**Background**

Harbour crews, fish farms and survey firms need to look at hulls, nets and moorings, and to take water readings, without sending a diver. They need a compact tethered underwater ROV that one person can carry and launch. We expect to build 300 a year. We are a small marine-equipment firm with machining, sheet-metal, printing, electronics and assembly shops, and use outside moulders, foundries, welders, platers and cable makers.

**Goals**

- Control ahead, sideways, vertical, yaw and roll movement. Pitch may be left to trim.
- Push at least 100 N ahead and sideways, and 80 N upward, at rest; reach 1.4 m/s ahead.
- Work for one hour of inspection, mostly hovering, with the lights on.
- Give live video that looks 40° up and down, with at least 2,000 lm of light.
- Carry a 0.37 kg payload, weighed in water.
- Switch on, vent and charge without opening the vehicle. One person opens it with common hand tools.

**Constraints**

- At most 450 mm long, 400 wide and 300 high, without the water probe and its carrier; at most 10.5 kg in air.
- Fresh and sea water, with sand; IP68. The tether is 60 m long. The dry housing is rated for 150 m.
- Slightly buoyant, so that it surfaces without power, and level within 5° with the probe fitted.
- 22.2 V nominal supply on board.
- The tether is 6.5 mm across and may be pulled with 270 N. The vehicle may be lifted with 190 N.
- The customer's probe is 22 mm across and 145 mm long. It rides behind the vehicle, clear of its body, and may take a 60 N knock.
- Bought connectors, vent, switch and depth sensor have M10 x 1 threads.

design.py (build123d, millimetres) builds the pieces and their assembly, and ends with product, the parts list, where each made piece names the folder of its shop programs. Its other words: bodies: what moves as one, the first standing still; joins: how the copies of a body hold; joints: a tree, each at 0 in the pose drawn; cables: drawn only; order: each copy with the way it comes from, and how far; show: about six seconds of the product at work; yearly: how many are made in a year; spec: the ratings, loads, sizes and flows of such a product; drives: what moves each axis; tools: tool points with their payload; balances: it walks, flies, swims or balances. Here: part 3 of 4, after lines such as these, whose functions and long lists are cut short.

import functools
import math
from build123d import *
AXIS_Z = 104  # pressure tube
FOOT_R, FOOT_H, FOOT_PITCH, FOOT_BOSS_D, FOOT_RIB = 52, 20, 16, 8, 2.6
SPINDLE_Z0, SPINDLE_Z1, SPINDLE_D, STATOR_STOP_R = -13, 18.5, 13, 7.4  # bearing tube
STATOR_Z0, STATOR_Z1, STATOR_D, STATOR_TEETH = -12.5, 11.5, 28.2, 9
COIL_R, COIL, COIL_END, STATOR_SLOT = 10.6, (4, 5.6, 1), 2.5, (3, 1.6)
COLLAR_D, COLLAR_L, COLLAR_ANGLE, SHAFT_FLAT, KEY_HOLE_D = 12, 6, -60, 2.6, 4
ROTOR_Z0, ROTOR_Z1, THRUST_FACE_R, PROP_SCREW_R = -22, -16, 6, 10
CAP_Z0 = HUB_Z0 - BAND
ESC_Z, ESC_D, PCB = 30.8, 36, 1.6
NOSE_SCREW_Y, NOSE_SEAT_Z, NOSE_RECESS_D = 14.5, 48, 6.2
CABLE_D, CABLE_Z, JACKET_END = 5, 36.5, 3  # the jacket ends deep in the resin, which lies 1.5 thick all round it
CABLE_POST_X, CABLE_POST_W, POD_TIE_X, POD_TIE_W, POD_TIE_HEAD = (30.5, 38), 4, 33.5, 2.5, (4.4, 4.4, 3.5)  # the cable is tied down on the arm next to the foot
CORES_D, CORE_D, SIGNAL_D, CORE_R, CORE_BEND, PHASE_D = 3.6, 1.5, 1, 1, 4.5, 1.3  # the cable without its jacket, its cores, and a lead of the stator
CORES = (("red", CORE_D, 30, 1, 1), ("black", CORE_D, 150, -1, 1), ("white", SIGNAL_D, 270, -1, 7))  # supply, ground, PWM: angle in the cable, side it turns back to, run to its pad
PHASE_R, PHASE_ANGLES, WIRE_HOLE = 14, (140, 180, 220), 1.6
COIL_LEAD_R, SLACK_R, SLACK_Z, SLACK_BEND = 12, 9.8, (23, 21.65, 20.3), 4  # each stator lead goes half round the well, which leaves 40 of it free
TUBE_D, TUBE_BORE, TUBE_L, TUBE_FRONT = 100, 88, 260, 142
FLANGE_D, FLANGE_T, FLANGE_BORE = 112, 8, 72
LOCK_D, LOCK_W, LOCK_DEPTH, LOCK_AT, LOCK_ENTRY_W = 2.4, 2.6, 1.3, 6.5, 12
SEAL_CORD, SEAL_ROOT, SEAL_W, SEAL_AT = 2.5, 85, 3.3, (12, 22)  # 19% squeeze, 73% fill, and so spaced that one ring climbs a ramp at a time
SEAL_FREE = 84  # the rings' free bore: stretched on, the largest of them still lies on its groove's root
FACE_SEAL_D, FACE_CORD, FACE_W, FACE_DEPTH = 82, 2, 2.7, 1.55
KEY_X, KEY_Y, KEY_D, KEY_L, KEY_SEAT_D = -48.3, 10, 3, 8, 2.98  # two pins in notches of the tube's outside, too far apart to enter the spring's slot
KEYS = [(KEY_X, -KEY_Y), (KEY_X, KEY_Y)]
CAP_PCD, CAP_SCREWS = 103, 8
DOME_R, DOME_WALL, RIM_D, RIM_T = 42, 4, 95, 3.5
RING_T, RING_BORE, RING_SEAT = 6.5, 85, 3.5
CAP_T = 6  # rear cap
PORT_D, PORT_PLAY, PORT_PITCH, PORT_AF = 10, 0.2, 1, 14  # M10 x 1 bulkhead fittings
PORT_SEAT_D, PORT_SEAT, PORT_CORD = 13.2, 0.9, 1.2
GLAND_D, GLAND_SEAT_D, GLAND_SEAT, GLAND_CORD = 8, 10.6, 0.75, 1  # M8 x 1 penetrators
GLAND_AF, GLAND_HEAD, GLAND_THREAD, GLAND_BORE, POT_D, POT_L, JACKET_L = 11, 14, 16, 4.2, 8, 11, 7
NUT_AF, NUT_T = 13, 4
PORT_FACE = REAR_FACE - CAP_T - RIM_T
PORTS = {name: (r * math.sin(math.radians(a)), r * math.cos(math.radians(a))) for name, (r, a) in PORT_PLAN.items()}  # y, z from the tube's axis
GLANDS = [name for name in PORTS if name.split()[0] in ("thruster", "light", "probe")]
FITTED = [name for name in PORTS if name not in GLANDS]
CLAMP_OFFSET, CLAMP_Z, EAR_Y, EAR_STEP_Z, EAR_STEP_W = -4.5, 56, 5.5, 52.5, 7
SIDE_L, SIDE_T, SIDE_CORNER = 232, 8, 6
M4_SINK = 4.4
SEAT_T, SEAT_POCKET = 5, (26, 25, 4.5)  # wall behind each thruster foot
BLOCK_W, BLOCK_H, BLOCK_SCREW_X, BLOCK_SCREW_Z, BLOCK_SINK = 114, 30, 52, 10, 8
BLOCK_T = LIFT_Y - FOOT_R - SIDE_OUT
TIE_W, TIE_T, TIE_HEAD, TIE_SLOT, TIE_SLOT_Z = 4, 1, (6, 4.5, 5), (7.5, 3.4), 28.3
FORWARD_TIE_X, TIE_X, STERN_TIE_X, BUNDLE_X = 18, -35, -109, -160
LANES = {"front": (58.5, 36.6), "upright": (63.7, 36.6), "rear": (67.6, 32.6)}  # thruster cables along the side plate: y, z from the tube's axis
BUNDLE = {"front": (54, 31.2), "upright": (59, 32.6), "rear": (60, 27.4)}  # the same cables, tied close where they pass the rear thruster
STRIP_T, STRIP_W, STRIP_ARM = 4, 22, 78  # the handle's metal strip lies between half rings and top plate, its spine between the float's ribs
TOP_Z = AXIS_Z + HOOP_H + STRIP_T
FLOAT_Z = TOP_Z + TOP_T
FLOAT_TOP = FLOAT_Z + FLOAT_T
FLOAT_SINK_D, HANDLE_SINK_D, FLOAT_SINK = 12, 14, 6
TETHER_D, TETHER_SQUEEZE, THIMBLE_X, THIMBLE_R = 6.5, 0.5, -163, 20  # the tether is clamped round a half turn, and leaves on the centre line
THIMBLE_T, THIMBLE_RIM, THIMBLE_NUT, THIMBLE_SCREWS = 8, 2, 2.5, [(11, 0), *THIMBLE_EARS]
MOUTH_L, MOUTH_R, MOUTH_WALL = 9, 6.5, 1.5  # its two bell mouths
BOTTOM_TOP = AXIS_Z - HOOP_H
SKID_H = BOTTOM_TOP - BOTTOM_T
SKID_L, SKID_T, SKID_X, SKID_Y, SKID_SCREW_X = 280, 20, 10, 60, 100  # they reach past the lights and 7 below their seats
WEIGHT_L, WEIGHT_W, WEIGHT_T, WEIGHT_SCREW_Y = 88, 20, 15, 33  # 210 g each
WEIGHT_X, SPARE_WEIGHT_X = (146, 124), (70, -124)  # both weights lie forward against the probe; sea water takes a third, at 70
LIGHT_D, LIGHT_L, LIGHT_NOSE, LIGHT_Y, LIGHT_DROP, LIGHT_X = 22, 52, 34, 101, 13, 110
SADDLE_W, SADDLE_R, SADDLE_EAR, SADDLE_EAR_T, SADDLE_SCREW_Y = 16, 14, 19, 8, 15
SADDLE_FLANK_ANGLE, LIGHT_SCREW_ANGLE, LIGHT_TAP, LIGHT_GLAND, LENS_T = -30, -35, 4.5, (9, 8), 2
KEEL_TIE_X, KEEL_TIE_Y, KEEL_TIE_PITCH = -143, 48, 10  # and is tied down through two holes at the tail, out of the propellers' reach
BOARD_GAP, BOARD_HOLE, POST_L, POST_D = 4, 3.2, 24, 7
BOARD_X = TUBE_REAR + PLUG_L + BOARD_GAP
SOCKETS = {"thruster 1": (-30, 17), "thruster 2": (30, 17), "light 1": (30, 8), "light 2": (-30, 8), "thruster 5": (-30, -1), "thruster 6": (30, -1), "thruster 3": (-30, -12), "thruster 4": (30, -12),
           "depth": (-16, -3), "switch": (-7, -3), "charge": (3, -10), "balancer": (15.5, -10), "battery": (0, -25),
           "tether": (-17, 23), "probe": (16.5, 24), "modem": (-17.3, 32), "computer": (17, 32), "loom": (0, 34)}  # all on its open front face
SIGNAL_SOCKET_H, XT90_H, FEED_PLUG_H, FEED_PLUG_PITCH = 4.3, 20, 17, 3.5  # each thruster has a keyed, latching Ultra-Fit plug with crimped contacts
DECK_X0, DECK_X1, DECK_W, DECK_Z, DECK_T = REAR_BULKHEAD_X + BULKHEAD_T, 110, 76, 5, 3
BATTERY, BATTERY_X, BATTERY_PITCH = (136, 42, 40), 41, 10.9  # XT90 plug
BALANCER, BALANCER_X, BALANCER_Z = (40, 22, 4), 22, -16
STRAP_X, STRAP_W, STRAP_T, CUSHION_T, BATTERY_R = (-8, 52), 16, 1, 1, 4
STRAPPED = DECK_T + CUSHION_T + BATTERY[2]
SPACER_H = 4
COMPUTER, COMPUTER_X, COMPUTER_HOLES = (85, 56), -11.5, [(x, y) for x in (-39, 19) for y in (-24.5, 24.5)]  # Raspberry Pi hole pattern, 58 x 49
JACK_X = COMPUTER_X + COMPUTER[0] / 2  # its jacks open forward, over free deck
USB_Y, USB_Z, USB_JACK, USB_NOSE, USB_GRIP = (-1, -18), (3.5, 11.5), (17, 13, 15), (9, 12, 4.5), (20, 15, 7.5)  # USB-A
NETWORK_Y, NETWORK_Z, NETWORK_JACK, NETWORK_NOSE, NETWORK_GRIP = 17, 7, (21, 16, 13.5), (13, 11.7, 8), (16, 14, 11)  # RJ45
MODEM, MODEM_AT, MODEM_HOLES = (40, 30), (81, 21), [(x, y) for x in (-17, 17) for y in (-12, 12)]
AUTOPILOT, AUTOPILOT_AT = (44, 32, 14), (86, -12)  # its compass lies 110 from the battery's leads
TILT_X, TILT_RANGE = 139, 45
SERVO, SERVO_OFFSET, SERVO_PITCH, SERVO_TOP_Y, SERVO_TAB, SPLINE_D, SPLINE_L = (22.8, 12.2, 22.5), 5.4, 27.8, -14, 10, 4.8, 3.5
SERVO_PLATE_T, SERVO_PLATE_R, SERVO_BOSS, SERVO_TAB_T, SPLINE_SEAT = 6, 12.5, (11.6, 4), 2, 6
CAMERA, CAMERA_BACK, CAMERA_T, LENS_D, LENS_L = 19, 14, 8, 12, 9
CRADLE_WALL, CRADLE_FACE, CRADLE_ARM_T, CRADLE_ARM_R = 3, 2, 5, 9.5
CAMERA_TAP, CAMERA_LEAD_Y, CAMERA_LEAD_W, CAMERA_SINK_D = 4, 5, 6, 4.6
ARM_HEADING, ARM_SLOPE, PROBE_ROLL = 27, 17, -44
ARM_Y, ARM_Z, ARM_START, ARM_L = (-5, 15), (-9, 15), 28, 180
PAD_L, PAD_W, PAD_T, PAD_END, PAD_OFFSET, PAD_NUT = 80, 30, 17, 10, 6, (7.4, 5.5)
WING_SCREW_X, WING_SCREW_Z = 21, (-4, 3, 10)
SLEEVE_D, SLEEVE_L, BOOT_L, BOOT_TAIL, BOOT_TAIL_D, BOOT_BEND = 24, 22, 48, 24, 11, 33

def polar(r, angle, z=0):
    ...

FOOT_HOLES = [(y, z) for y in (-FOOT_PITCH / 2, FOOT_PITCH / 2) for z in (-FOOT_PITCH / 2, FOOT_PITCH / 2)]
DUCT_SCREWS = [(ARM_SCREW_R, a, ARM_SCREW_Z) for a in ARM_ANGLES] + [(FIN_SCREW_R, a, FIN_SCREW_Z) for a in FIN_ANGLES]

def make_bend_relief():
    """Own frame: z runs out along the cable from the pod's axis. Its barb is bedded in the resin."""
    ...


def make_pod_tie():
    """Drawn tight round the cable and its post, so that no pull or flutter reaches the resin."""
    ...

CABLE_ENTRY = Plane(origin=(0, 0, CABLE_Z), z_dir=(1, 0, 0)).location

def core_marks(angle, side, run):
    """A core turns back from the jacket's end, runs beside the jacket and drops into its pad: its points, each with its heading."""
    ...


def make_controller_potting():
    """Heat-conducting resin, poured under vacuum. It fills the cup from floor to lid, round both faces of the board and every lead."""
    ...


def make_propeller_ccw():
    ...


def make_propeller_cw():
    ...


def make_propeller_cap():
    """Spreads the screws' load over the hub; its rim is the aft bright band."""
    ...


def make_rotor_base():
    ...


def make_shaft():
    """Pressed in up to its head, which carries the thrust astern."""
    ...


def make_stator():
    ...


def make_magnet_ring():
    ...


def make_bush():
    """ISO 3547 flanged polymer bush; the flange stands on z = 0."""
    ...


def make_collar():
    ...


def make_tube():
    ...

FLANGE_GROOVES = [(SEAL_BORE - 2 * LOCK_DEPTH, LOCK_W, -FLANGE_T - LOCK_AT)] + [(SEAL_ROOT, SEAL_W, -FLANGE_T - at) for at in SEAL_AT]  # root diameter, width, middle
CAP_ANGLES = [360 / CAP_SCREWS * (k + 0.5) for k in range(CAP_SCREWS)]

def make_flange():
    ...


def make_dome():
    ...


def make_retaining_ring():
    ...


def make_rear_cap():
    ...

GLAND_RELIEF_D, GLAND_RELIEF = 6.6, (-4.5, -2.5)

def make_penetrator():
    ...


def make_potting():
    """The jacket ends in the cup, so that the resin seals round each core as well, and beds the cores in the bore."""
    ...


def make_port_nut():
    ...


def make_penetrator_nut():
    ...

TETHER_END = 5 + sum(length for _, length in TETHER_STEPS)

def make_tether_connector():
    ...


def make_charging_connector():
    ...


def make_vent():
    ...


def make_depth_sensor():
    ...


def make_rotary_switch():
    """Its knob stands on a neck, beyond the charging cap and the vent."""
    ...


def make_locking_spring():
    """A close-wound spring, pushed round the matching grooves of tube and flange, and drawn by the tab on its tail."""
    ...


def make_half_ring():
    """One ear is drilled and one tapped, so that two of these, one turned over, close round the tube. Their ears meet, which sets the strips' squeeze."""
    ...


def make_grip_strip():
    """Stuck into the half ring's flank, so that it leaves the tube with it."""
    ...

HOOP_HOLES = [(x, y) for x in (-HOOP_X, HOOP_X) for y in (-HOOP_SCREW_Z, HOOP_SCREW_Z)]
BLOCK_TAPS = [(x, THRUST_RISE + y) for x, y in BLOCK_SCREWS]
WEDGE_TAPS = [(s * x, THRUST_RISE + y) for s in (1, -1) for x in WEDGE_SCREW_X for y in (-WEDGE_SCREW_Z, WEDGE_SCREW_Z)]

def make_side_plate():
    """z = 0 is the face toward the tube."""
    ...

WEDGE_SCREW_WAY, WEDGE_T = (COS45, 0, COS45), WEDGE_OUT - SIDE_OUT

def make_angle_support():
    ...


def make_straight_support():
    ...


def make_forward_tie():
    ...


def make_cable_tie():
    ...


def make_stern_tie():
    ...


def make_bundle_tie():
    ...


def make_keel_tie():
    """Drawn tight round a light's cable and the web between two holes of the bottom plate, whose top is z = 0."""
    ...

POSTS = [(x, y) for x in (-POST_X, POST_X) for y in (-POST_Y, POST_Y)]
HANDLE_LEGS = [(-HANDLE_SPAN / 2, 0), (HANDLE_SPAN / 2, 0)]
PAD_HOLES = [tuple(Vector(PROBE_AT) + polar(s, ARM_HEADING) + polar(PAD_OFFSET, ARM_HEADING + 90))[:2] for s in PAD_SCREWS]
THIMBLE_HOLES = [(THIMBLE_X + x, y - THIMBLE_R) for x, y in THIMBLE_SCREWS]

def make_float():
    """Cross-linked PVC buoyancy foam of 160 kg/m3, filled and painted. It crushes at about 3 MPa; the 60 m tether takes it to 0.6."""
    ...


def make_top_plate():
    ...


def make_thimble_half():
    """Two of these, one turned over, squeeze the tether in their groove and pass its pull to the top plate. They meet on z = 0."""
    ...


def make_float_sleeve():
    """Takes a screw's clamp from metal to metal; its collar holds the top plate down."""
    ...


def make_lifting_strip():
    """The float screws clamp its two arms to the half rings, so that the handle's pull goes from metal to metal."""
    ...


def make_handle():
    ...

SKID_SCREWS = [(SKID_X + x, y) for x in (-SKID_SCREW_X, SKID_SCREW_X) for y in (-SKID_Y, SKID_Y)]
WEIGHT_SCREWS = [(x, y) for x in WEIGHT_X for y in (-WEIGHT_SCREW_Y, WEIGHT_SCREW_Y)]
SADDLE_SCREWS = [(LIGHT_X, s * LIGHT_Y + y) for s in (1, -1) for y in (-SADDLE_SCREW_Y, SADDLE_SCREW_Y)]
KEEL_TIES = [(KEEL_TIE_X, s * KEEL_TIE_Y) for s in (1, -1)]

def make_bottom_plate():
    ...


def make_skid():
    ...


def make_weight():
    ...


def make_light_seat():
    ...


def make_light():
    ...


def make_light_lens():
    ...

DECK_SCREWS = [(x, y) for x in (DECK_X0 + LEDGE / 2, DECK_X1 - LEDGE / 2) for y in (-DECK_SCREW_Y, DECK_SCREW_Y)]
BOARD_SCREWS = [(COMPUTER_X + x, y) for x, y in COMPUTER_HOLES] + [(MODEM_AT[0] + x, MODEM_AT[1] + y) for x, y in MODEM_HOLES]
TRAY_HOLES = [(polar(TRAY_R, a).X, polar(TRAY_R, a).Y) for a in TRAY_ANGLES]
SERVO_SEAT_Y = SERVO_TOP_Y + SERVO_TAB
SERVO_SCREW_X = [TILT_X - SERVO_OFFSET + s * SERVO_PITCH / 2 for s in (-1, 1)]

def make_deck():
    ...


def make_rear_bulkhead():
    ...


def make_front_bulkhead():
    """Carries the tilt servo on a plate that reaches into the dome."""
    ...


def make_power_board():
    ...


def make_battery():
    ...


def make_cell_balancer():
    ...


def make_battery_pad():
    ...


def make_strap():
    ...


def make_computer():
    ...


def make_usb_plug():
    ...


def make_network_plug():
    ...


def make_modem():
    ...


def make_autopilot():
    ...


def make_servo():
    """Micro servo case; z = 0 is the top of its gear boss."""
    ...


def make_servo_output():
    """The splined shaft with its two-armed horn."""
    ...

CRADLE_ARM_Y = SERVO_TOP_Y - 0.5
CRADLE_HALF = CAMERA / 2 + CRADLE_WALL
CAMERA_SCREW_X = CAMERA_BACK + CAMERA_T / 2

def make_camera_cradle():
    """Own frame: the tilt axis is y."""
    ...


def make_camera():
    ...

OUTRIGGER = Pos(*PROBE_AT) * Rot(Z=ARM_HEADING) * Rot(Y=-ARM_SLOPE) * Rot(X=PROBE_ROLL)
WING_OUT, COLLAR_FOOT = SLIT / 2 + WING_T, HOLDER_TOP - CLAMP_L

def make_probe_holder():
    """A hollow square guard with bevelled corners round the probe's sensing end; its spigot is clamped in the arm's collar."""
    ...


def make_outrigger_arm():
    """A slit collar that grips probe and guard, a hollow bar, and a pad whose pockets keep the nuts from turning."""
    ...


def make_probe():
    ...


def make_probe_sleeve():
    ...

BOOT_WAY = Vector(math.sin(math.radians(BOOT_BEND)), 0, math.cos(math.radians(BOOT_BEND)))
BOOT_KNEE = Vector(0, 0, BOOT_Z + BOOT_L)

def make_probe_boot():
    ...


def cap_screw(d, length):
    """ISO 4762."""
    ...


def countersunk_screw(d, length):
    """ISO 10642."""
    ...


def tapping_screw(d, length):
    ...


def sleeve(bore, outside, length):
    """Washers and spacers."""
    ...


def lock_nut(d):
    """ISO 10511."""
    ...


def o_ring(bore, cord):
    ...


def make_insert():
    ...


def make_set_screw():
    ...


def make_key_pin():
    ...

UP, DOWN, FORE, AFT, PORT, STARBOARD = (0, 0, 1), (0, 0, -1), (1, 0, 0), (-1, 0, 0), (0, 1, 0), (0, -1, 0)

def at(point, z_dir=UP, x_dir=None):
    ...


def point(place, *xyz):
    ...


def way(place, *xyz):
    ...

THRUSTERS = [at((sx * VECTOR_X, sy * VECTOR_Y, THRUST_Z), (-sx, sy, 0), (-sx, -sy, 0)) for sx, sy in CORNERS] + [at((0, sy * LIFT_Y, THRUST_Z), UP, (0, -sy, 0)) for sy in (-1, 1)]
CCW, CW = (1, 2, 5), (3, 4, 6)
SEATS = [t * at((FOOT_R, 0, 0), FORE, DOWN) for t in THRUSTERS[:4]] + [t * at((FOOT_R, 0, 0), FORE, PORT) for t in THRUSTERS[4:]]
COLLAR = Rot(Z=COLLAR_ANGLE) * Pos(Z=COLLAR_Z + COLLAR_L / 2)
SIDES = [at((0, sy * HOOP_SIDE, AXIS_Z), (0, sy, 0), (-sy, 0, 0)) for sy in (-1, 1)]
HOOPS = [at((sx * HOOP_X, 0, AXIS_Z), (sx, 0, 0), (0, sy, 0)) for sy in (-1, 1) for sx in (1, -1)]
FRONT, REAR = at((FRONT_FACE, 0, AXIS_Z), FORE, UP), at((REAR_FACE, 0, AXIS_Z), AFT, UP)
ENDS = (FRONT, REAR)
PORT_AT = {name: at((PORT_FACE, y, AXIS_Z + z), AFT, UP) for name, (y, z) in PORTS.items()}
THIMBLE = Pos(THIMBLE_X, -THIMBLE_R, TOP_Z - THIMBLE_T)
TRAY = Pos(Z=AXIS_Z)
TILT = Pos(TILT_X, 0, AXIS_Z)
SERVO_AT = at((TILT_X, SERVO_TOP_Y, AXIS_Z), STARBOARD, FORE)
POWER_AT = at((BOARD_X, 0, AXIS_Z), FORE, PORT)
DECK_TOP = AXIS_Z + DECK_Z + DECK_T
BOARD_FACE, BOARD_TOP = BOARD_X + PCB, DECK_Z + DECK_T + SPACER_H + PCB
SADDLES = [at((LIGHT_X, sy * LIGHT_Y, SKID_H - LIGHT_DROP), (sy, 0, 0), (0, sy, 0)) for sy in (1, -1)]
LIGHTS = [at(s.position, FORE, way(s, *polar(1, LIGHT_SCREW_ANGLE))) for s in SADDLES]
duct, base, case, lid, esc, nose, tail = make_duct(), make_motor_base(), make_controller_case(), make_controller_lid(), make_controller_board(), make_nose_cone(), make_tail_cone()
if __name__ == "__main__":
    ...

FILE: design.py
    stator, magnets, rotor, shaft, bush, collar, cap = make_stator(), make_magnet_ring(), make_rotor_base(), make_shaft(), make_bush(), make_collar(), make_propeller_cap()
    resin, insert, set_screw, wedge, straight, hoop, side = make_controller_potting(), make_insert(), make_set_screw(), make_angle_support(), make_straight_support(), make_half_ring(), make_side_plate()
    flange, ring, spring, pin, gland, potting, nut = make_flange(), make_retaining_ring(), make_locking_spring(), make_key_pin(), make_penetrator(), make_potting(), make_port_nut()
    skid, weight, saddle, light, lens, strap, tie = make_skid(), make_weight(), make_light_seat(), make_light(), make_light_lens(), make_strap(), make_cable_tie()
    gland_nut, stern_tie, bundle_tie, limiter, usb_plug = make_penetrator_nut(), make_stern_tie(), make_bundle_tie(), make_float_sleeve(), make_usb_plug()
    relief, pod_tie, forward_tie, keel_tie, grip, thimble = make_bend_relief(), make_pod_tie(), make_forward_tie(), make_keel_tie(), make_grip_strip(), make_thimble_half()
    assembly = Compound(children=[
        at((TUBE_FRONT - TUBE_L / 2, 0, AXIS_Z), FORE, UP) * make_tube(),  # Tube
        *[e * flange for e in ENDS],  # Flange
        *[e * Pos(Z=z) * o_ring(SEAL_ROOT, SEAL_CORD) for e in ENDS for _, _, z in FLANGE_GROOVES[1:]],  # Radial seal
        *[e * Pos(Z=FACE_CORD / 2 - FACE_DEPTH) * o_ring(FACE_SEAL_D, FACE_CORD) for e in ENDS],  # Face seal

        *[e * Pos(Z=-FLANGE_T - LOCK_AT) * spring for e in ENDS],  # Locking spring
        *[e * Pos(x, y, -FLANGE_T - KEY_L / 2) * pin for e in ENDS for x, y in KEYS],  # Key pin
        FRONT * make_dome(),  # Dome
        REAR * make_rear_cap(),  # Rear cap
        *[place * ring for place in (FRONT, REAR * Pos(Z=CAP_T))],  # Retaining ring
        *[FRONT * Pos(polar(CAP_PCD / 2, a, RING_SEAT)) * cap_screw(3, 8) for a in CAP_ANGLES],  # Dome screw
        *[REAR * Pos(polar(CAP_PCD / 2, a, CAP_T + RING_SEAT)) * cap_screw(3, 14) for a in CAP_ANGLES],  # Cap screw
        *[PORT_AT[name] * Pos(Z=PORT_CORD / 2 - PORT_SEAT) * o_ring(PORT_D, PORT_CORD) for name in FITTED],  # Port seal
        *[PORT_AT[name] * Pos(Z=-CAP_T - RIM_T - NUT_T) * nut for name in FITTED],  # Port nut
        *[PORT_AT[name] * Pos(Z=GLAND_CORD / 2 - GLAND_SEAT) * o_ring(GLAND_D, GLAND_CORD) for name in GLANDS],  # Penetrator seal
        *[PORT_AT[name] * Pos(Z=-CAP_T - RIM_T - NUT_T) * gland_nut for name in GLANDS],  # Penetrator nut
        *[PORT_AT[name] * gland for name in GLANDS],  # Penetrator
        *[PORT_AT[name] * potting for name in GLANDS],  # Potting
        PORT_AT["tether"] * make_tether_connector(),  # Tether connector
        PORT_AT["charge"] * make_charging_connector(),  # Charging connector
        PORT_AT["vent"] * make_vent(),  # Vent
        PORT_AT["depth"] * make_depth_sensor(),  # Depth sensor
        PORT_AT["switch"] * make_rotary_switch(),  # Rotary switch
        *[POWER_AT * Pos(x, y, -BOARD_GAP) * sleeve(BOARD_HOLE, 6, BOARD_GAP) for x, y in TRAY_HOLES],  # Tray spacer
        POWER_AT * make_power_board(),  # Power board
        TRAY * make_rear_bulkhead(),  # Rear bulkhead
        *[POWER_AT * Pos(x, y, DECK_X0 - BOARD_X) * cap_screw(3, 40) for x, y in TRAY_HOLES],  # Tray screw
        TRAY * make_front_bulkhead(),  # Front bulkhead
        Pos(Z=DECK_TOP - DECK_T) * make_deck(),  # Deck
        *[Pos(x, y, DECK_TOP) * tapping_screw(2.9, 9.5) for x, y in DECK_SCREWS],  # Deck screw
        Pos(BATTERY_X, 0, DECK_TOP - DECK_T - CUSHION_T) * make_battery_pad(),  # Battery pad
        Pos(BATTERY_X, 0, DECK_TOP - STRAPPED + BATTERY[2] / 2) * make_battery(),  # Battery
        at((BALANCER_X, BATTERY[1] / 2, AXIS_Z + BALANCER_Z), PORT, FORE) * make_cell_balancer(),  # Cell balancer
        *[Pos(x, 0, DECK_TOP - STRAPPED / 2) * strap for x in STRAP_X],  # Battery strap
        *[Pos(x, y, DECK_TOP) * sleeve(2.7, 5, SPACER_H) for x, y in BOARD_SCREWS],  # Board spacer
        Pos(COMPUTER_X, 0, DECK_TOP + SPACER_H) * make_computer(),  # Computer
        *[TRAY * Pos(JACK_X, y, BOARD_TOP + USB_Z[1]) * usb_plug for y in USB_Y],  # USB plug
        TRAY * Pos(JACK_X, NETWORK_Y, BOARD_TOP + NETWORK_Z) * make_network_plug(),  # Network plug
        Pos(*MODEM_AT, DECK_TOP + SPACER_H) * make_modem(),  # Tether modem
        *[Pos(x, y, DECK_TOP + SPACER_H + PCB) * cap_screw(2.5, 8) for x, y in BOARD_SCREWS],  # Board screw
        Pos(*AUTOPILOT_AT, DECK_TOP) * make_autopilot(),  # Autopilot
        SERVO_AT * make_servo(),  # Tilt servo
        SERVO_AT * make_servo_output(),  # Servo output
        *[at((x, SERVO_SEAT_Y - SERVO_TAB_T, AXIS_Z), STARBOARD) * tapping_screw(2.2, 6.5) for x in SERVO_SCREW_X],  # Servo screw
        TILT * make_camera_cradle(),  # Camera cradle
        TILT * make_camera(),  # Camera
        *[TILT * at((x, y, 0), (0, y, 0)) * cap_screw(2, 6) for x, y in ((CAMERA_SCREW_X, -CRADLE_HALF), (CAMERA_SCREW_X, CRADLE_HALF), (0, CRADLE_ARM_Y - CRADLE_ARM_T))],  # Camera screw
        *[h * grip for h in HOOPS],  # Grip strip
        *[h * hoop for h in HOOPS],  # Half ring
        *[h * at((EAR_Y, CLAMP_Z, CLAMP_OFFSET), FORE) * cap_screw(3, 12) for h in HOOPS],  # Clamp screw
        *[s * side for s in SIDES],  # Side plate
        *[s * Pos(x, y, SIDE_T - M4_SINK) * cap_screw(4, 10) for s in SIDES for x, y in HOOP_HOLES],  # Ring screw
        *[s * Pos(x, y, SIDE_T + BLOCK_T - BLOCK_SINK) * cap_screw(3, 12) for s in SIDES for x, y in BLOCK_TAPS],  # Support screw
        *[s * Pos(x, y, SIDE_T + WEDGE_T) * cap_screw(3, 35) for s in SIDES for x, y in WEDGE_TAPS],  # Angle screw
        *[s * wedge for s in SEATS[:4]],  # Angle support
        *[s * straight for s in SEATS[4:]],  # Straight support
        *[s * Pos(x, y, SEAT_T) * cap_screw(3, 10) for s in SEATS for x, y in FOOT_HOLES],  # Foot screw
        *[t * duct for t in THRUSTERS],  # Duct
        *[t * at((FOOT_R, y, z), FORE) * insert for t in THRUSTERS for y, z in FOOT_HOLES],  # Foot insert
        *[t * base for t in THRUSTERS],  # Motor base
        *[t * at(polar(r, a, z), polar(1, a)) * countersunk_screw(2.5, 8) for t in THRUSTERS for r, a, z in DUCT_SCREWS],  # Duct screw
        *[t * place * bush for t in THRUSTERS for place in (Pos(Z=SPINDLE_Z1), at((0, 0, SPINDLE_Z0), DOWN))],  # Bush
        *[t * stator for t in THRUSTERS],  # Stator
        *[t * magnets for t in THRUSTERS],  # Magnet ring
        *[t * rotor for t in THRUSTERS],  # Rotor base
        *[t * Rot(Z=COLLAR_ANGLE) * shaft for t in THRUSTERS],  # Shaft
        *[t * COLLAR * collar for t in THRUSTERS],  # Collar
        *[t * COLLAR * at((SHAFT_FLAT + 3, 0, 0), FORE) * set_screw for t in THRUSTERS],  # Set screw
        *[THRUSTERS[n - 1] * make_propeller_ccw() for n in CCW],  # Propeller CCW
        *[THRUSTERS[n - 1] * make_propeller_cw() for n in CW],  # Propeller CW
        *[t * cap for t in THRUSTERS],  # Propeller cap
        *[t * at((x, 0, CAP_Z0), DOWN) * cap_screw(3, 10) for t in THRUSTERS for x in (-PROP_SCREW_R, PROP_SCREW_R)],  # Propeller screw
        *[t * case for t in THRUSTERS],  # Controller case
        *[t * Pos(Z=ESC_Z) * esc for t in THRUSTERS],  # Controller board
        *[t * CABLE_ENTRY * relief for t in THRUSTERS],  # Bend relief
        *[t * pod_tie for t in THRUSTERS],  # Pod tie
        *[t * resin for t in THRUSTERS],  # Controller potting
        *[t * lid for t in THRUSTERS],  # Controller lid
        *[t * nose for t in THRUSTERS],  # Nose cone
        *[t * Pos(0, y, NOSE_SEAT_Z) * tapping_screw(2.9, 32) for t in THRUSTERS for y in (-NOSE_SCREW_Y, NOSE_SCREW_Y)],  # Nose screw
        *[t * tail for t in THRUSTERS],  # Tail cone
        *[Pos(FORWARD_TIE_X, 0, AXIS_Z) * Rot(Z=turn) * forward_tie for turn in (180, 0)],  # Forward tie
        *[Pos(TIE_X, 0, AXIS_Z) * Rot(Z=turn) * tie for turn in (180, 0)],  # Cable tie
        *[Pos(STERN_TIE_X, 0, AXIS_Z) * Rot(Z=turn) * stern_tie for turn in (180, 0)],  # Stern tie
        *[Pos(BUNDLE_X, 0, AXIS_Z) * Rot(Z=turn) * bundle_tie for turn in (180, 0)],  # Bundle tie
        *[Pos(x, y, BOTTOM_TOP) * keel_tie for x, y in KEEL_TIES],  # Keel tie
        Pos(Z=TOP_Z) * make_top_plate(),  # Top plate
        *[THIMBLE * Rot(X=turn) * thimble for turn in (0, 180)],  # Thimble half
        *[Pos(x, y, FLOAT_Z) * countersunk_screw(4, 30) for x, y in THIMBLE_HOLES],  # Thimble screw
        *[at((x, y, TOP_Z - 2 * THIMBLE_T + THIMBLE_NUT), DOWN, FORE) * lock_nut(4) for x, y in THIMBLE_HOLES],  # Thimble nut
        Pos(Z=FLOAT_Z) * make_float(),  # Float
        *[Pos(x, y, TOP_Z) * limiter for x, y in POSTS + HANDLE_LEGS],  # Float sleeve
        *[Pos(x, y, FLOAT_TOP - FLOAT_SINK) * sleeve(4.3, 10, 1) for x, y in POSTS],  # Float washer
        *[Pos(x, y, FLOAT_TOP - FLOAT_SINK + 1) * cap_screw(4, 75) for x, y in POSTS],  # Float screw
        Pos(Z=FLOAT_TOP - FLOAT_SINK + 1) * make_handle(),  # Handle
        *[Pos(x, y, FLOAT_TOP - FLOAT_SINK) * sleeve(5.3, 10, 1) for x, y in HANDLE_LEGS],  # Handle washer
        Pos(Z=TOP_Z - STRIP_T) * make_lifting_strip(),  # Lifting strip
        *[Pos(x, y, TOP_Z - STRIP_T - 1) * sleeve(5.3, 15, 1) for x, y in HANDLE_LEGS],  # Lifting washer
        *[at((x, y, TOP_Z - STRIP_T - 1), DOWN) * cap_screw(5, 70) for x, y in HANDLE_LEGS],  # Handle screw
        Pos(Z=SKID_H) * make_bottom_plate(),  # Bottom plate
        *[at((SKID_X, y + SKID_T / 2, 0), STARBOARD, FORE) * skid for y in (-SKID_Y, SKID_Y)],  # Skid
        *[at((x, y, SKID_H), DOWN) * sleeve(4.3, 12, 1) for x, y in POSTS],  # Plate washer
        *[place * cap_screw(4, 20) for place in [at((x, y, SKID_H - 1), DOWN) for x, y in POSTS] + [Pos(x, y, BOTTOM_TOP - M4_SINK) for x, y in SKID_SCREWS]],  # Plate screw
        *[Pos(x, 0, SKID_H - WEIGHT_T) * weight for x in WEIGHT_X],  # Weight
        *[at((x, y, SKID_H - WEIGHT_T), DOWN) * sleeve(4.3, 9, 0.8) for x, y in WEIGHT_SCREWS],  # Weight washer
        *[at((x, y, SKID_H - WEIGHT_T - 0.8), DOWN) * cap_screw(4, 25) for x, y in WEIGHT_SCREWS],  # Weight screw
        *[s * saddle for s in SADDLES],  # Light seat
        *[Pos(x, y, BOTTOM_TOP) * sleeve(3.2, 7, 0.5) for x, y in SADDLE_SCREWS],  # Seat washer
        *[Pos(x, y, BOTTOM_TOP + 0.5) * cap_screw(3, 16) for x, y in SADDLE_SCREWS],  # Seat screw
        *[place * light for place in LIGHTS],  # Light
        *[place * lens for place in LIGHTS],  # Light lens
        *[place * at((SADDLE_R, 0, 0), FORE) * cap_screw(3, 6) for place in LIGHTS],  # Light screw
        OUTRIGGER * make_outrigger_arm(),  # Outrigger arm
        *[Pos(x, y, FLOAT_Z) * countersunk_screw(4, 25) for x, y in PAD_HOLES],  # Arm screw
        *[at((x, y, TOP_Z - PAD_T + PAD_NUT[1]), DOWN, polar(1, ARM_HEADING)) * lock_nut(4) for x, y in PAD_HOLES],  # Arm nut
        OUTRIGGER * make_probe_holder(),  # Probe holder
        *[OUTRIGGER * at((WING_SCREW_X, -WING_OUT, z), STARBOARD) * cap_screw(3, 25) for z in WING_SCREW_Z],  # Holder screw
        *[OUTRIGGER * at((WING_SCREW_X, ARM_Y[1], z), PORT, FORE) * lock_nut(3) for z in WING_SCREW_Z],  # Holder nut
        OUTRIGGER * make_probe(),  # Probe
        OUTRIGGER * make_probe_sleeve(),  # Probe sleeve
        OUTRIGGER * make_probe_boot(),  # Probe boot
    ])


# ---------------------------------------------------------------- product
def copies(piece, first, last=None):
    return [f"{piece}-{n}" for n in range(first, (last or first) + 1)]


def share(piece, n, count):
    """The count copies of a piece that belong to unit n."""
    return copies(piece, (n - 1) * count + 1, n * count)


def propeller_of(n):
    return f"Propeller CCW-{CCW.index(n) + 1}" if n in CCW else f"Propeller CW-{CW.index(n) + 1}"


def put(names, side=None, travel=40, **words):
    step = {"put": [names] if isinstance(names, str) else names, **words}
    return {**step, "from": side, "travel": travel} if side is not None else step


def group(name, steps, side=None, travel=40):
    return [{"group": name, "steps": steps}, put("@" + name, side, travel)]


def thruster_steps(n):
    t = THRUSTERS[n - 1]
    inlet, outlet, foot = way(t, *UP), way(t, *DOWN), way(t, *FORE)
    bushes, screws = share("Bush", n, 2), share("Duct screw", n, len(DUCT_SCREWS))
    radial = [put(name, way(t, *polar(1, angle)), 12) for name, (_, angle, _) in zip(screws, DUCT_SCREWS)]
    rotor = [put(f"Rotor base-{n}"), put(f"Shaft-{n}", outlet, 55), put(f"Magnet ring-{n}", inlet, 50)]
    # The case goes on over the stator's leads, and half a turn lays their slack round the well. These and the cable's cores are soldered to the board, and only then is the cup filled.
    # Service: with the tie cut and the nose screws out, the potted case lifts 20 and swings aside on that slack, which bares the collar and the upper bush.
    controller = [put(f"Controller case-{n}", inlet, 15), put(f"Controller board-{n}", inlet, 15), put(f"Bend relief-{n}", in_place="threaded"), put(f"Controller potting-{n}", in_place="poured"), put(f"Controller lid-{n}", inlet, 10)]
    pod = [put(f"Motor base-{n}"), put(bushes[0], inlet, 20), put(bushes[1], outlet, 10), put(f"Stator-{n}", outlet, 30), *group(f"rotor {n}", rotor, outlet, 50),
           put(f"Collar-{n}", inlet, 15), put(f"Set screw-{n}", way(t, *polar(1, COLLAR_ANGLE)), 25), put(propeller_of(n), outlet, 40), put(f"Propeller cap-{n}", outlet, 10), put(share("Propeller screw", n, 2), outlet, 15),
           *controller, put(f"Nose cone-{n}", inlet, 10), put(share("Nose screw", n, 2), inlet, 50), put(f"Pod tie-{n}", in_place="tied")]
    return [put(f"Duct-{n}"), put(share("Foot insert", n, 4), foot, 10), *group(f"pod {n}", pod, inlet, 65), *radial[:4], put(f"Tail cone-{n}", outlet, 20), *radial[4:],
            put(f"Angle support-{n}" if n < 5 else f"Straight support-{n - 4}", foot, 10), put(share("Foot screw", n, 4), foot, 45)]


def bracket_steps(k):
    outward, inward = (STARBOARD, PORT) if k == 1 else (PORT, STARBOARD)
    steps = [put(f"Side plate-{k}"), put(share("Half ring", k, 2), inward, 10), put(share("Ring screw", k, 4), outward, 20), put(share("Grip strip", k, 2), inward, 55)]
    for n in (k, k + 2, k + 4):
        steps += group(f"thruster {n}", thruster_steps(n), outward, 20)
    return steps + [put(share("Support screw", k, len(BLOCK_TAPS)), outward, 25), put(share("Angle screw", k, len(WEDGE_TAPS)), outward, 40)]


def flange_steps(k, outward, inward):
    return [put(f"Flange-{k}"), put(share("Key pin", k, len(KEYS)), inward, 35), put(share("Radial seal", k, 2), in_place="opened"), put(f"Face seal-{k}", outward, 10)]


FITTINGS = ["Tether connector-1", "Charging connector-1", "Vent-1", "Depth sensor-1", "Rotary switch-1"]
front_end = flange_steps(1, FORE, AFT) + [put("Dome-1", FORE, 10), put("Retaining ring-1", FORE, 50), put(share("Dome screw", 1, CAP_SCREWS), FORE, 15)]
# Each penetrator is potted on the cable of its finished thruster, light or probe. The cores end in crimped contacts, which pass seal, port and nut one by one,
# and then click into their plug's housing; a release tool frees them again, so nothing is soldered at the cap.
penetrators = [step for k in range(1, len(GLANDS) + 1) for step in group(f"penetrator {k}", [put(f"Penetrator-{k}"), put(f"Potting-{k}", in_place="poured")], AFT, 25)]
ported_cap = [put("Rear cap-1"), put(share("Penetrator seal", 1, len(GLANDS)), AFT, 10), *penetrators, put(share("Penetrator nut", 1, len(GLANDS)), FORE, 15),
              put(share("Port seal", 1, len(FITTED)), AFT, 20), put(FITTINGS, AFT, 35), put(share("Port nut", 1, len(FITTED)), FORE, 15)]
camera_head = [put("Camera cradle-1"), put("Camera-1", AFT, 45), put("Camera screw-1", STARBOARD, 20), put("Camera screw-2", PORT, 15)]
tray = [put("Deck-1"), put("Front bulkhead-1", FORE, 20), put(share("Deck screw", 2, 2), UP, 15), put("Battery pad-1", DOWN, 10), put("Battery-1", DOWN, 50), put("Cell balancer-1", PORT, 20), put(share("Battery strap", 1, 2), in_place="wound"),
        put(share("Board spacer", 1, 8), UP, 10), put(["Computer-1", "Tether modem-1"], UP, 30), put(share("Board screw", 1, 8), UP, 25), put("Autopilot-1", UP, 30),
        put([*share("USB plug", 1, 2), "Network plug-1"], path=[(NETWORK_NOSE[0] + 1, 0, 0), (0, 0, 30)]),
        put(["Tilt servo-1", "Servo output-1"], STARBOARD, 30), put(share("Servo screw", 1, 2), STARBOARD, 15), *group("camera head", camera_head, STARBOARD, 40), put("Camera screw-3", STARBOARD, 15)]
# The cap's leads are drawn through the power board's window as it goes on, and plugged into its front before bulkhead and tray follow.
rear_end = flange_steps(2, AFT, FORE) + [*group("ported cap", ported_cap, AFT, 15), put("Retaining ring-2", AFT, 45), put(share("Cap screw", 1, CAP_SCREWS), AFT, 20),
                                         put(share("Tray spacer", 1, 4), FORE, 10), put("Power board-1", FORE, 10), put("Rear bulkhead-1", FORE, 10), put(share("Tray screw", 1, 4), FORE, 45),
                                         *group("tray", tray, FORE, 20), put(share("Deck screw", 1, 2), UP, 15)]
keel = [put("Bottom plate-1"), put(share("Skid", 1, 2), DOWN, 10), put(share("Plate screw", 2, 4), UP, 25), put(share("Weight", 1, 2), DOWN, 20), put(share("Weight washer", 1, 4), DOWN, 10), put(share("Weight screw", 1, 4), DOWN, 30),
        put(share("Light seat", 1, 2), DOWN, 10), put(share("Seat washer", 1, 4), UP, 10), put(share("Seat screw", 1, 4), UP, 20),
        *[put([f"Light-{k}", f"Light lens-{k}"], FORE, 45) for k in (1, 2)], *[put(f"Light screw-{k}", way(LIGHTS[k - 1], *FORE), 10) for k in (1, 2)]]
deck_top = [put("Top plate-1"), put("Outrigger arm-1", DOWN, 20), put(share("Arm screw", 1, 2), UP, 25), put(share("Arm nut", 1, 2), DOWN, 15),
            put("Thimble half-1", DOWN, 15), put("Thimble half-2", DOWN, 15), put(share("Thimble screw", 1, len(THIMBLE_SCREWS)), UP, 35), put(share("Thimble nut", 1, len(THIMBLE_SCREWS)), DOWN, 15),
            put(share("Float sleeve", 1, 6), UP, 15), put("Float-1", UP, 80), put(share("Handle washer", 1, 2), UP, 15), put("Handle-1", UP, 15),
            put("Lifting strip-1", DOWN, 15), put(share("Lifting washer", 1, 2), DOWN, 10), put(share("Handle screw", 1, 2), DOWN, 75)]
# Service: with tether and probe unplugged, four screws lift the float off with the outrigger, which bares both springs' tabs. With the vent open, the rear spring drawn, the clamp screws out,
# the plate screws eased and the halves slid apart in their slots, the tube slides forward, and the tray comes to rest in the clamps.
# A thruster comes off its place by the four outer screws of its support; to change it, its contacts are released from their plug and its penetrator is unscrewed.
probe_up, wing_side = way(OUTRIGGER, *UP), way(OUTRIGGER, *STARBOARD)
ORDER = [{"group": "starboard half", "steps": bracket_steps(1)}, {"group": "port half", "steps": bracket_steps(2)}, {"group": "keel", "steps": keel},
         put("Tube-1"), *group("rear end", rear_end, AFT, 300), *group("front end", front_end, FORE, 60), put(share("Locking spring", 1, 2), in_place="threaded"),
         put("@starboard half", STARBOARD, 70), put("@port half", PORT, 70), put(share("Clamp screw", 1, 2), STARBOARD, 20), put(share("Clamp screw", 2, 2), PORT, 20),
         put("@keel", DOWN, 30), put(share("Plate washer", 1, 4), DOWN, 10), put(share("Plate screw", 1, 4), DOWN, 30), *[put(share(tie, 1, 2), in_place="tied") for tie in ("Forward tie", "Cable tie", "Stern tie", "Bundle tie", "Keel tie")],
         *group("float", deck_top, UP, 80), put(share("Float washer", 1, 4), UP, 10), put(share("Float screw", 1, 4), UP, 80),
         put("Probe holder-1", -probe_up, 20), put(["Probe-1", "Probe sleeve-1", "Probe boot-1"], probe_up, 145), put(share("Holder screw", 1, 3), wing_side, 30), put(share("Holder nut", 1, 3), -wing_side, 12)]


def cable(d, colour, points, first, last, bodies=()):
    """A smooth run through the points, leaving along first and arriving along last."""
    points = [Vector(p) for p in points]
    ways = [Vector(first), *[(b - a).normalized() + (c - b).normalized() for a, b, c in zip(points, points[1:], points[2:])], Vector(last)]
    owners = [*bodies, *["hull"] * len(points)]
    return {"d": d, "finish": f"{colour} rubber", "through": [[body, p, w.normalized()] for body, p, w in zip(owners, points, ways)]}


def joined(first, *others):
    return {**first, "through": first["through"] + [mark for other in others for mark in other["through"][1:]]}


def swerve(d, colour, start, end, heading):
    """Two equal bends that set a run over sideways."""
    chord, heading = (end - start).normalized(), Vector(heading)
    across = chord * 2 * chord.dot(heading) - heading
    return joined(cable(d, colour, [start, (start + end) / 2], heading, across), cable(d, colour, [(start + end) / 2, end], across, heading))


def half_turn(d, colour, start, end, heading):
    radius, heading = (start - end) / 2, Vector(heading)
    return cable(d, colour, [end + radius + radius * polar(1, angle).X + heading * polar(radius.length, angle).Y for angle in range(0, 181, 45)], heading, -heading)


def from_axis(x, y, z, side=1):
    return Vector(x, side * y, AXIS_Z + z)


def port_point(name, x):
    return from_axis(x, *PORTS[name])


LOOP_X, LEAD_RISE = -170, 10
JACKET_X, PORT_END = PORT_FACE - GLAND_HEAD + JACKET_L, PORT_FACE + GLAND_THREAD
AUTOPILOT_TOP, BATTERY_END, BALANCER_END = DECK_Z + DECK_T + AUTOPILOT[2], BATTERY_X - BATTERY[0] / 2, BALANCER_X - BALANCER[0] / 2
BALANCER_Y, BATTERY_LEAD_Z, BATTERY_PLUG_X = BATTERY[1] / 2 + 2.5, -15, -50
# Heights of the runs are from the tube's axis. The port side's cables reach their lanes by these points, at this x.
FEEDS = {"front": ([(55, 91, 36)], FORWARD_TIE_X + TIE_W / 2),
         "upright": ([(-9, 73, 41)], -32),
         "rear": ([(-56, 96, 27), (-64, 79, 40)], -103)}
LIGHT_RUN = [(60, 98, -83), (25, 82, -81), (0, 76, -71), (-18, 76, -60), (-45, 76, -56)]  # under the thrusters
PROBE_RUN = [(-345, 60, 130), (-321, 71, 130), (-295, 64, 97), (-274, 54, 64), (-246, 49, 33), (-222, 36, 17), (-202, 10, 12)]
TETHER_RUN = [(-196, -5, 56), (-214, -3, 58), (-234, 4, 68), (-261, 22, 88), (-308, 65, 106), (-375, 119, 116), (-444, 153, 120), (-519, 167, 120), (-622, 159, 120)]
SERVO_RUN = [(TILT_X - SERVO_OFFSET - SERVO[0] / 2, 9, 0), (116, 9, 3), (113, 9, 10), (111, 7, 19), (106, 2, 25), (100, -3, AUTOPILOT_TOP)]
# Each lead of the rear cap: diameter, colour, and its place in the power board's window
FEED_WINDOW = {n + k: (side * y, z) for n, y, z in ((1, 5.8, 21.5), (5, 7, 15.4), (3, 5.3, 11.6)) for k, side in ((0, -1), (1, 1))}
LEADS = {"light 1": (3, "white", (7.6, 18.7)), "light 2": (3, "white", (-7.6, 18.7)), "probe": (2, "green", (1.5, 24.5)), "tether": (2, "white", (-1.5, 24.5)),
         "depth": (2, "grey", (-2.4, 9.6)), "switch": (2, "grey", (0, 9)), "charge": (2.5, "red", (2.5, 9.4))}


def feed(n):
    """A thruster's cable runs aft in its lane through the ties, and turns behind the rear cap through a half circle into its penetrator."""
    t, name, lane, side = THRUSTERS[n - 1], f"thruster {n}", ("front", "rear", "upright")[(n - 1) // 2], -1 if n % 2 else 1
    points, lane_x = FEEDS[lane]
    entry, stern = (from_axis(x, *LANES[lane], side) for x in (lane_x, STERN_TIE_X - TIE_W / 2))
    tied, turn = (from_axis(x, *BUNDLE[lane], side) for x in (BUNDLE_X + TIE_W / 2, LOOP_X))
    bedded, post, outward = point(t, JACKET_END, 0, CABLE_Z), point(t, CABLE_POST_X[1], 0, CABLE_Z), way(t, *FORE)
    return joined(cable(CABLE_D, "black", [bedded, post], outward, outward), cable(CABLE_D, "black", [post, *[from_axis(*p, side) for p in points], entry], outward, AFT),
                  cable(CABLE_D, "black", [entry, stern], AFT, AFT), swerve(CABLE_D, "black", stern, tied, AFT),
                  cable(CABLE_D, "black", [tied, turn], AFT, AFT), half_turn(CABLE_D, "black", turn, port_point(name, LOOP_X), AFT), into_port(name))


def light_cable(k, side):
    name, points = f"light {k}", [point(LIGHTS[k - 1], 0, 0, LIGHT_NOSE - LIGHT_L - LIGHT_GLAND[1]), *[from_axis(*p, side) for p in LIGHT_RUN]]
    tied, turn = (Vector(x, side * KEEL_TIE_Y, BOTTOM_TOP + CABLE_D / 2) for x in (KEEL_TIE_X + TIE_W / 2, LOOP_X))
    return joined(cable(CABLE_D, "black", [*points, tied], AFT, AFT), cable(CABLE_D, "black", [tied, turn], AFT, AFT), half_turn(CABLE_D, "black", turn, port_point(name, LOOP_X), AFT), into_port(name))


def into_port(name):
    return cable(CABLE_D, "black", [port_point(name, LOOP_X), port_point(name, JACKET_X)], FORE, FORE)


def lead(name):
    """From a port through the power board's window, and in a loop back to its socket."""
    d, colour, in_window = LEADS[name]
    turn_x, socket_x = BOARD_FACE + LEAD_RISE, BOARD_FACE + SIGNAL_SOCKET_H
    port, window, out, back = port_point(name, PORT_END), from_axis(BOARD_X, *in_window), from_axis(turn_x, *in_window), from_axis(turn_x, *SOCKETS[name])
    potted = [cable(d, colour, [port_point(name, JACKET_X), port], FORE, FORE)] if name in GLANDS else []
    return joined(*potted, swerve(d, colour, port, window, FORE), cable(d, colour, [window, out], FORE, FORE), half_turn(d, colour, out, back, FORE), cable(d, colour, [back, from_axis(socket_x, *SOCKETS[name])], AFT, AFT))

def three_cores(bundle):
    """Ground, supply and signal, side by side along one run."""
    return [{"d": 1, "finish": f"{colour} rubber", "through": [[body, p + (0, 0, z), w] for body, p, w in bundle["through"]]} for z, colour in ((-1.1, "black"), (0, "red"), (1.1, "white"))]


def laid(d, colour, marks, place=Location()):
    """A run through points that each have their heading."""
    return {"d": d, "finish": f"{colour} rubber", "through": [["hull", point(place, *spot), way(place, *heading)] for spot, heading in marks]}


def square_turn(start, end, heading, radius):
    """Marks of two quarter turns and the straight between them."""
    heading, across = Vector(heading), (end - start).normalized()
    return [(start, heading), (start + (heading + across) * radius, across), (end + (heading - across) * radius, across), (end, -heading)]


def feed_cores(n):
    """From a thruster's penetrator through the power board's window, each core to its contact in the plug."""
    name, runs = f"thruster {n}", []
    plug_y, plug_z = SOCKETS[name]
    toward = math.degrees(math.atan2(plug_z - FEED_WINDOW[n][1], plug_y - FEED_WINDOW[n][0]))
    for k, (colour, d, angle, *_) in enumerate(CORES):
        lie = polar(CORE_R, toward + math.copysign(1, plug_y) * (angle - 90))
        aside, turn_x = Vector(0, lie.X, lie.Y), BOARD_FACE + FEED_PLUG_H + CORE_R - polar(CORE_R, angle).Y
        contact = (plug_y + (k - 1) * math.copysign(FEED_PLUG_PITCH, plug_y), plug_z)
        port, window = port_point(name, PORT_END) + aside, from_axis(BOARD_X, *FEED_WINDOW[n]) + aside
        over = square_turn(from_axis(turn_x, *FEED_WINDOW[n]) + aside, from_axis(turn_x, *contact), FORE, CORE_BEND)
        runs.append(joined(cable(d, colour, [port_point(name, JACKET_X) + aside, port], FORE, FORE), swerve(d, colour, port, window, FORE),
                           laid(d, colour, [(window, FORE), *over, (from_axis(BOARD_FACE + FEED_PLUG_H, *contact), AFT)])))
    return runs


def phase_marks(angle, z):
    """A stator lead rises through the web, lies half round the collar's well at height z, and rises into the controller."""
    foot, head = polar(COIL_LEAD_R, angle - 180, z), polar(PHASE_R, angle, z)
    on, off = angle - 180 + math.degrees(math.acos(SLACK_R / COIL_LEAD_R)), angle - math.degrees(math.acos(SLACK_R / PHASE_R))
    round_well = [(polar(SLACK_R, a, z), polar(1, a + 90)) for a in (on, (on + off) / 2, off)]
    first, last = round_well[0][1], round_well[-1][1]
    return [((foot.X, foot.Y, STATOR_Z1 + COIL_END), UP), (foot - (0, 0, SLACK_BEND), UP), (foot + first * SLACK_BEND, first), *round_well,
            (head - last * SLACK_BEND, last), (head + (0, 0, SLACK_BEND), UP), ((head.X, head.Y, ESC_Z), UP)]


def thruster_cables(n):
    t = THRUSTERS[n - 1]
    phases = [laid(PHASE_D, colour, phase_marks(angle, z), t) for angle, z, colour in zip(PHASE_ANGLES, SLACK_Z, ("green", "white", "blue"))]
    return [feed(n), *[laid(d, colour, core_marks(*lie), t) for colour, d, *lie in CORES], *phases, *feed_cores(n)]


def tether():
    """From its plug in a slack bight, which lets the plug be drawn, then round the thimble and away. The bight is bent to the thimble's radius."""
    plug, entry = port_point("tether", PORT_FACE - TETHER_END), point(THIMBLE, -MOUTH_L, -THIMBLE_R, 0)
    bight = square_turn(port_point("tether", entry.X), entry, AFT, THIMBLE_R)
    clamped = [(point(THIMBLE, *polar(THIMBLE_R, angle)), polar(1, angle + 90)) for angle in range(-90, 91, 30)]
    mouth = point(THIMBLE, -MOUTH_L, THIMBLE_R, 0)
    return joined(laid(TETHER_D, "yellow", [(plug, AFT), *bight, *clamped, (mouth, AFT)]), cable(TETHER_D, "yellow", [mouth, *[from_axis(*p) for p in TETHER_RUN]], AFT, (-1, -0.15, 0)))


def inside(d, colour, points, first, last, bodies=()):
    return cable(d, colour, [from_axis(*p) for p in points], first, last, bodies)


def socket(name):
    return (BOARD_FACE + SIGNAL_SOCKET_H, *SOCKETS[name])


def battery_lead(colour, y):
    plug_end, plug = (from_axis(x, y, SOCKETS["battery"][1]) for x in (BATTERY_PLUG_X, BOARD_FACE + XT90_H))
    return joined(swerve(5, colour, from_axis(BATTERY_END, y, BATTERY_LEAD_Z), plug_end, AFT), cable(5, colour, [plug_end, plug], AFT, AFT))


def balancer_lead(d, colour, z):
    beside = from_axis(BATTERY_END, BALANCER_Y, z)
    return joined(half_turn(d, colour, from_axis(BATTERY_END, BATTERY[1] / 4, z), beside, AFT), cable(d, colour, [beside, from_axis(BALANCER_END, BALANCER_Y, z)], FORE, FORE))


BOOT_END = point(OUTRIGGER, *(BOOT_KNEE + BOOT_WAY * BOOT_TAIL))
# Rails: 22.2 V from the 6S battery through its XT90 plug (90 A) and the power board's 80 A fuse and main switch; 5 V, 3 A, from the board's converter (2 A fuse), of which 2.3 A are used.
# All drives at their limit and both lights together draw 74 A, and the mean is 3 A. A shunt reports the current to the autopilot, which holds a lasting draw to 45 A.
# A supervisor opens the main switch under 19.2 V (3.2 V a cell), and keeps it open up to 21.7 V; the vehicle then draws 0.05 mA, and floats up.
# Its own rail is 13 V, 0.01 mA, from a Zener diode and a source follower behind the 80 A fuse.
# Thrusters 1 to 6: 22.2 V, 8 to 10 A each at full throttle behind a 20 A fuse and a 14 A plug, and PWM from the autopilot, by a three-core cable to the controller board in the pod;
# three phase leads go on to the stator. Each controller limits its motor to 12 A and stops when it is stalled or hot, so that only a short blows the fuse.
# Lights 1 and 2: 22.2 V, 0.7 A each behind a 1 A fuse, and PWM, by a three-core cable. Tilt servo: 5 V and PWM from the autopilot. Camera and autopilot: USB from the computer.
# Depth sensor (I2C) and probe (analogue, 0.5 A fuse): 5 V through the power board, read by the autopilot over the signal loom. Modem and computer: 5 V.
# Stop: the rotary switch turns the main switch's transistors off, and so cuts every drive.
# Charging: 1.5 A from the charging connector through a 2 A fuse and a diode, which keeps its pins dead, to the cell balancer. That has the battery's balance lead and thermistor,
# and gives the temperature to the charger on the third core. The vent lets gas out by itself from 0.7 bar.
CABLES = [
    *[c for n in range(1, 7) for c in thruster_cables(n)],
    light_cable(1, 1), light_cable(2, -1),
    joined(cable(CABLE_D, "black", [BOOT_END, *[from_axis(*p) for p in PROBE_RUN], port_point("probe", LOOP_X)], way(OUTRIGGER, *BOOT_WAY), FORE), into_port("probe")),
    tether(),
    *[c for name in LEADS for c in (three_cores(lead(name)) if name.startswith("light") else [lead(name)])],
    battery_lead("red", BATTERY_PITCH / 2), battery_lead("black", -BATTERY_PITCH / 2),
    balancer_lead(2, "white", BALANCER_Z - 4), balancer_lead(1, "black", BALANCER_Z - 8),  # cell taps and thermistor
    inside(2.5, "red", [socket("balancer"), (-60, 14, -9), (-40, 19, -9), (-22, BALANCER_Y, -10), (BALANCER_END, BALANCER_Y, -10)], FORE, FORE),  # charge
    inside(4, "grey", [socket("loom"), (-60, 0, 30), (0, -4, 31), (40, -9, 32), (62, -10, 31), (76, -10, AUTOPILOT_TOP)], FORE, (1, 0, -1.2)),  # signal loom to the autopilot
    inside(2.5, "red", [socket("computer"), (-64, 13, 28), (-52, 15, 27), (-39, 22, 28), (-31, 24.5, BOARD_TOP + 8.5)], FORE, (0.8, 0.1, -1)),  # 5 V to the computer
    inside(2.5, "white", [socket("modem"), (-60, -13, 27), (-30, -6, 25), (0, 6, 29), (30, 10, 31), (72, 13, 29), (90, 16, BOARD_TOP + 7)], FORE, (1, 0, -1.2)),  # tether pair and 5 V to the modem
    inside(3.5, "blue", [(JACK_X + NETWORK_GRIP[0], NETWORK_Y, BOARD_TOP + NETWORK_Z), (66, 20, 24), (79, 25, 26), (90, 27, BOARD_TOP + 7)], FORE, (1, 0, -1)),  # Ethernet
    inside(2.5, "black", [(JACK_X + USB_GRIP[0], USB_Y[1], BOARD_TOP + USB_Z[1]), (68, -20, 27), (78, -21, AUTOPILOT_TOP)], FORE, (1, 0, -1.2)),  # computer to autopilot
    *[inside(1, colour, [(x, y + across, z) for x, y, z in SERVO_RUN], AFT, (-1, -0.5, -1.2)) for across, colour in ((-1.2, "brown"), (0, "red"), (1.2, "orange"))],  # servo: ground, 5 V and PWM
    inside(2, "black", [(TILT_X + CAMERA_BACK + 3, CAMERA_LEAD_Y, -CAMERA / 2), (153, 10, -19), (145, 19, -17), (128, 25, -5), (122, 18, 12), (113, 11, 26), (95, 4, 30), (70, 0, 27), (JACK_X + USB_GRIP[0], USB_Y[0], BOARD_TOP + USB_Z[1])], DOWN, AFT, ["camera"] * 3),
]

BLUE, BLACK, WHITE, ANODISED, STEEL = "#1f66dd plastic", "black plastic", "white plastic", "#17181b anodised aluminium", "stainless steel"
AL = "aluminium 6061-T6"
MADE = {
    "Tube": ("PC", "clear"), "Flange": (AL, ANODISED), "Dome": ("acrylic", "clear"), "Rear cap": (AL, ANODISED), "Retaining ring": (AL, ANODISED), "Penetrator": (AL, ANODISED),
    "Power board": ("FR4", "green plastic"), "Rear bulkhead": ("PA12", BLACK), "Front bulkhead": ("PA12", BLACK), "Deck": ("aluminium 5052-H32", ANODISED), "Camera cradle": ("PA12", WHITE),
    "Half ring": (AL, ANODISED), "Side plate": (AL, ANODISED), "Angle support": (AL, ANODISED), "Straight support": (AL, ANODISED),
    "Duct": ("ASA", BLACK), "Motor base": ("PBT-GF30", BLACK), "Rotor base": (AL, "aluminium"), "Shaft": ("stainless steel 316", STEEL), "Propeller CCW": ("PC", BLACK), "Propeller CW": ("PC", BLACK), "Propeller cap": (AL, "aluminium"),
    "Controller case": ("PC", BLACK), "Controller board": ("FR4", "green plastic"), "Controller lid": (AL, "aluminium"), "Nose cone": ("ASA", BLUE), "Tail cone": ("ASA", BLUE),
    "Top plate": ("HDPE", BLACK), "Float": ("foam", "#0a3fb4 paint"), "Float sleeve": (AL, ANODISED), "Lifting strip": (AL, ANODISED), "Handle": ("stainless steel 316", "polished stainless steel"), "Bottom plate": ("HDPE", BLACK), "Skid": ("HDPE", BLACK),
    "Weight": ("stainless steel 316", STEEL), "Light seat": (AL, ANODISED), "Thimble half": ("PA12", BLACK), "Outrigger arm": ("PA12", WHITE), "Probe holder": ("PA12", WHITE),
}
# Machine screws are locked by a dry nylon patch. No liquid threadlocker is used anywhere: it crazes the tube, the dome and the thrusters' plastics.
# Stainless screws, pins and shafts go into aluminium with PTFE barrier paste, which keeps the sea out of the bare threads and seats.
FASTENERS = {
    "Dome screw": "ISO4762 M3x8", "Cap screw": "ISO4762 M3x14", "Tray screw": "ISO4762 M3x40", "Deck screw": "TAPPING 2.9x9.5", "Board screw": "ISO4762 M2.5x8", "Servo screw": "TAPPING 2.2x6.5", "Camera screw": "ISO4762 M2x6",
    "Clamp screw": "ISO4762 M3x12", "Ring screw": "ISO4762 M4x10", "Support screw": "ISO4762 M3x12", "Angle screw": "ISO4762 M3x35", "Foot screw": "ISO4762 M3x10", "Duct screw": "ISO10642 M2.5x8", "Set screw": "ISO4026 M3x3",
    "Propeller screw": "ISO4762 M3x10", "Nose screw": "TAPPING 2.9x32", "Float screw": "ISO4762 M4x75", "Handle screw": "ISO4762 M5x70", "Handle washer": "ISO7089 M5", "Plate screw": "ISO4762 M4x20",
    "Weight screw": "ISO4762 M4x25", "Weight washer": "ISO7089 M4", "Seat washer": "ISO7089 M3", "Seat screw": "ISO4762 M3x16", "Light screw": "ISO4762 M3x6", "Arm screw": "ISO10642 M4x25", "Arm nut": "ISO10511 M4",
    "Holder screw": "ISO4762 M3x25", "Holder nut": "ISO10511 M3", "Key pin": "ISO2338 3x8", "Thimble screw": "ISO10642 M4x30", "Thimble nut": "ISO10511 M4",
}


def thread(male, d, pitch, start, end):
    return {"male": male, "d": d, "pitch": pitch, "from": start, "to": end}


def unit(name, material, finish, grams, *threads, **words):
    return {"bought": name, "material": material, "finish": finish, "grams": grams, **({"threads": threads} if threads else {}), **words}


PORT_THREAD, PENETRATOR_THREAD = (thread(True, d, PORT_PITCH, (0, 0, GLAND_RELIEF[0]), (0, 0, -GLAND_THREAD)) for d in (PORT_D, GLAND_D))
SERVO_NAME, LIGHT_NAME, PROBE_NAME = "metal-gear micro servo 5 V 0.2 N m", "subsea LED light 12-28 V 15 W 1200 lm", "submersible fluorometer probe 5 V 0.2 W with wet-mate plug"
MOTOR_NAME = "frameless outer-rotor brushless motor 36 x 30, stator 28 x 24, 9 teeth, 12 magnets, epoxy sealed, 170 rpm/V 0.6 ohm 22.2 V 12 A peak"
PIECES = {
    **{name: {"folder": name.lower().replace(" ", "_"), "material": material, "finish": finish} for name, (material, finish) in MADE.items()},
    **{name: {"bought": size, "material": "stainless steel 316", "finish": STEEL} for name, size in FASTENERS.items()},
    "Foot insert": {"bought": "INSERT M3x5"},
    "Radial seal": {"bought": f"ORING {SEAL_FREE}x{SEAL_CORD}", "material": "rubber NBR"},
    "Face seal": {"bought": f"ORING {FACE_SEAL_D}x{FACE_CORD}", "material": "rubber NBR"},
    "Grip strip": unit("self-adhesive solid rubber strip 5 x 2.5, 50 Shore A, 106 long", "rubber EPDM", "black rubber", 1.5),
    "Port seal": {"bought": f"ORING {PORT_D}x{PORT_CORD}", "material": "rubber NBR"},
    "Penetrator seal": {"bought": f"ORING {GLAND_D}x{GLAND_CORD}", "material": "rubber NBR"},
    "Locking spring": unit("close-wound locking spring 2.4 x 295 with pull tab", "stainless steel 304", STEEL, 7, flexible=True),
    "Penetrator nut": unit("bulkhead nut M8x1", "aluminium", "aluminium", 0.6, thread(False, GLAND_D, PORT_PITCH, (0, 0, 0), (0, 0, NUT_T))),
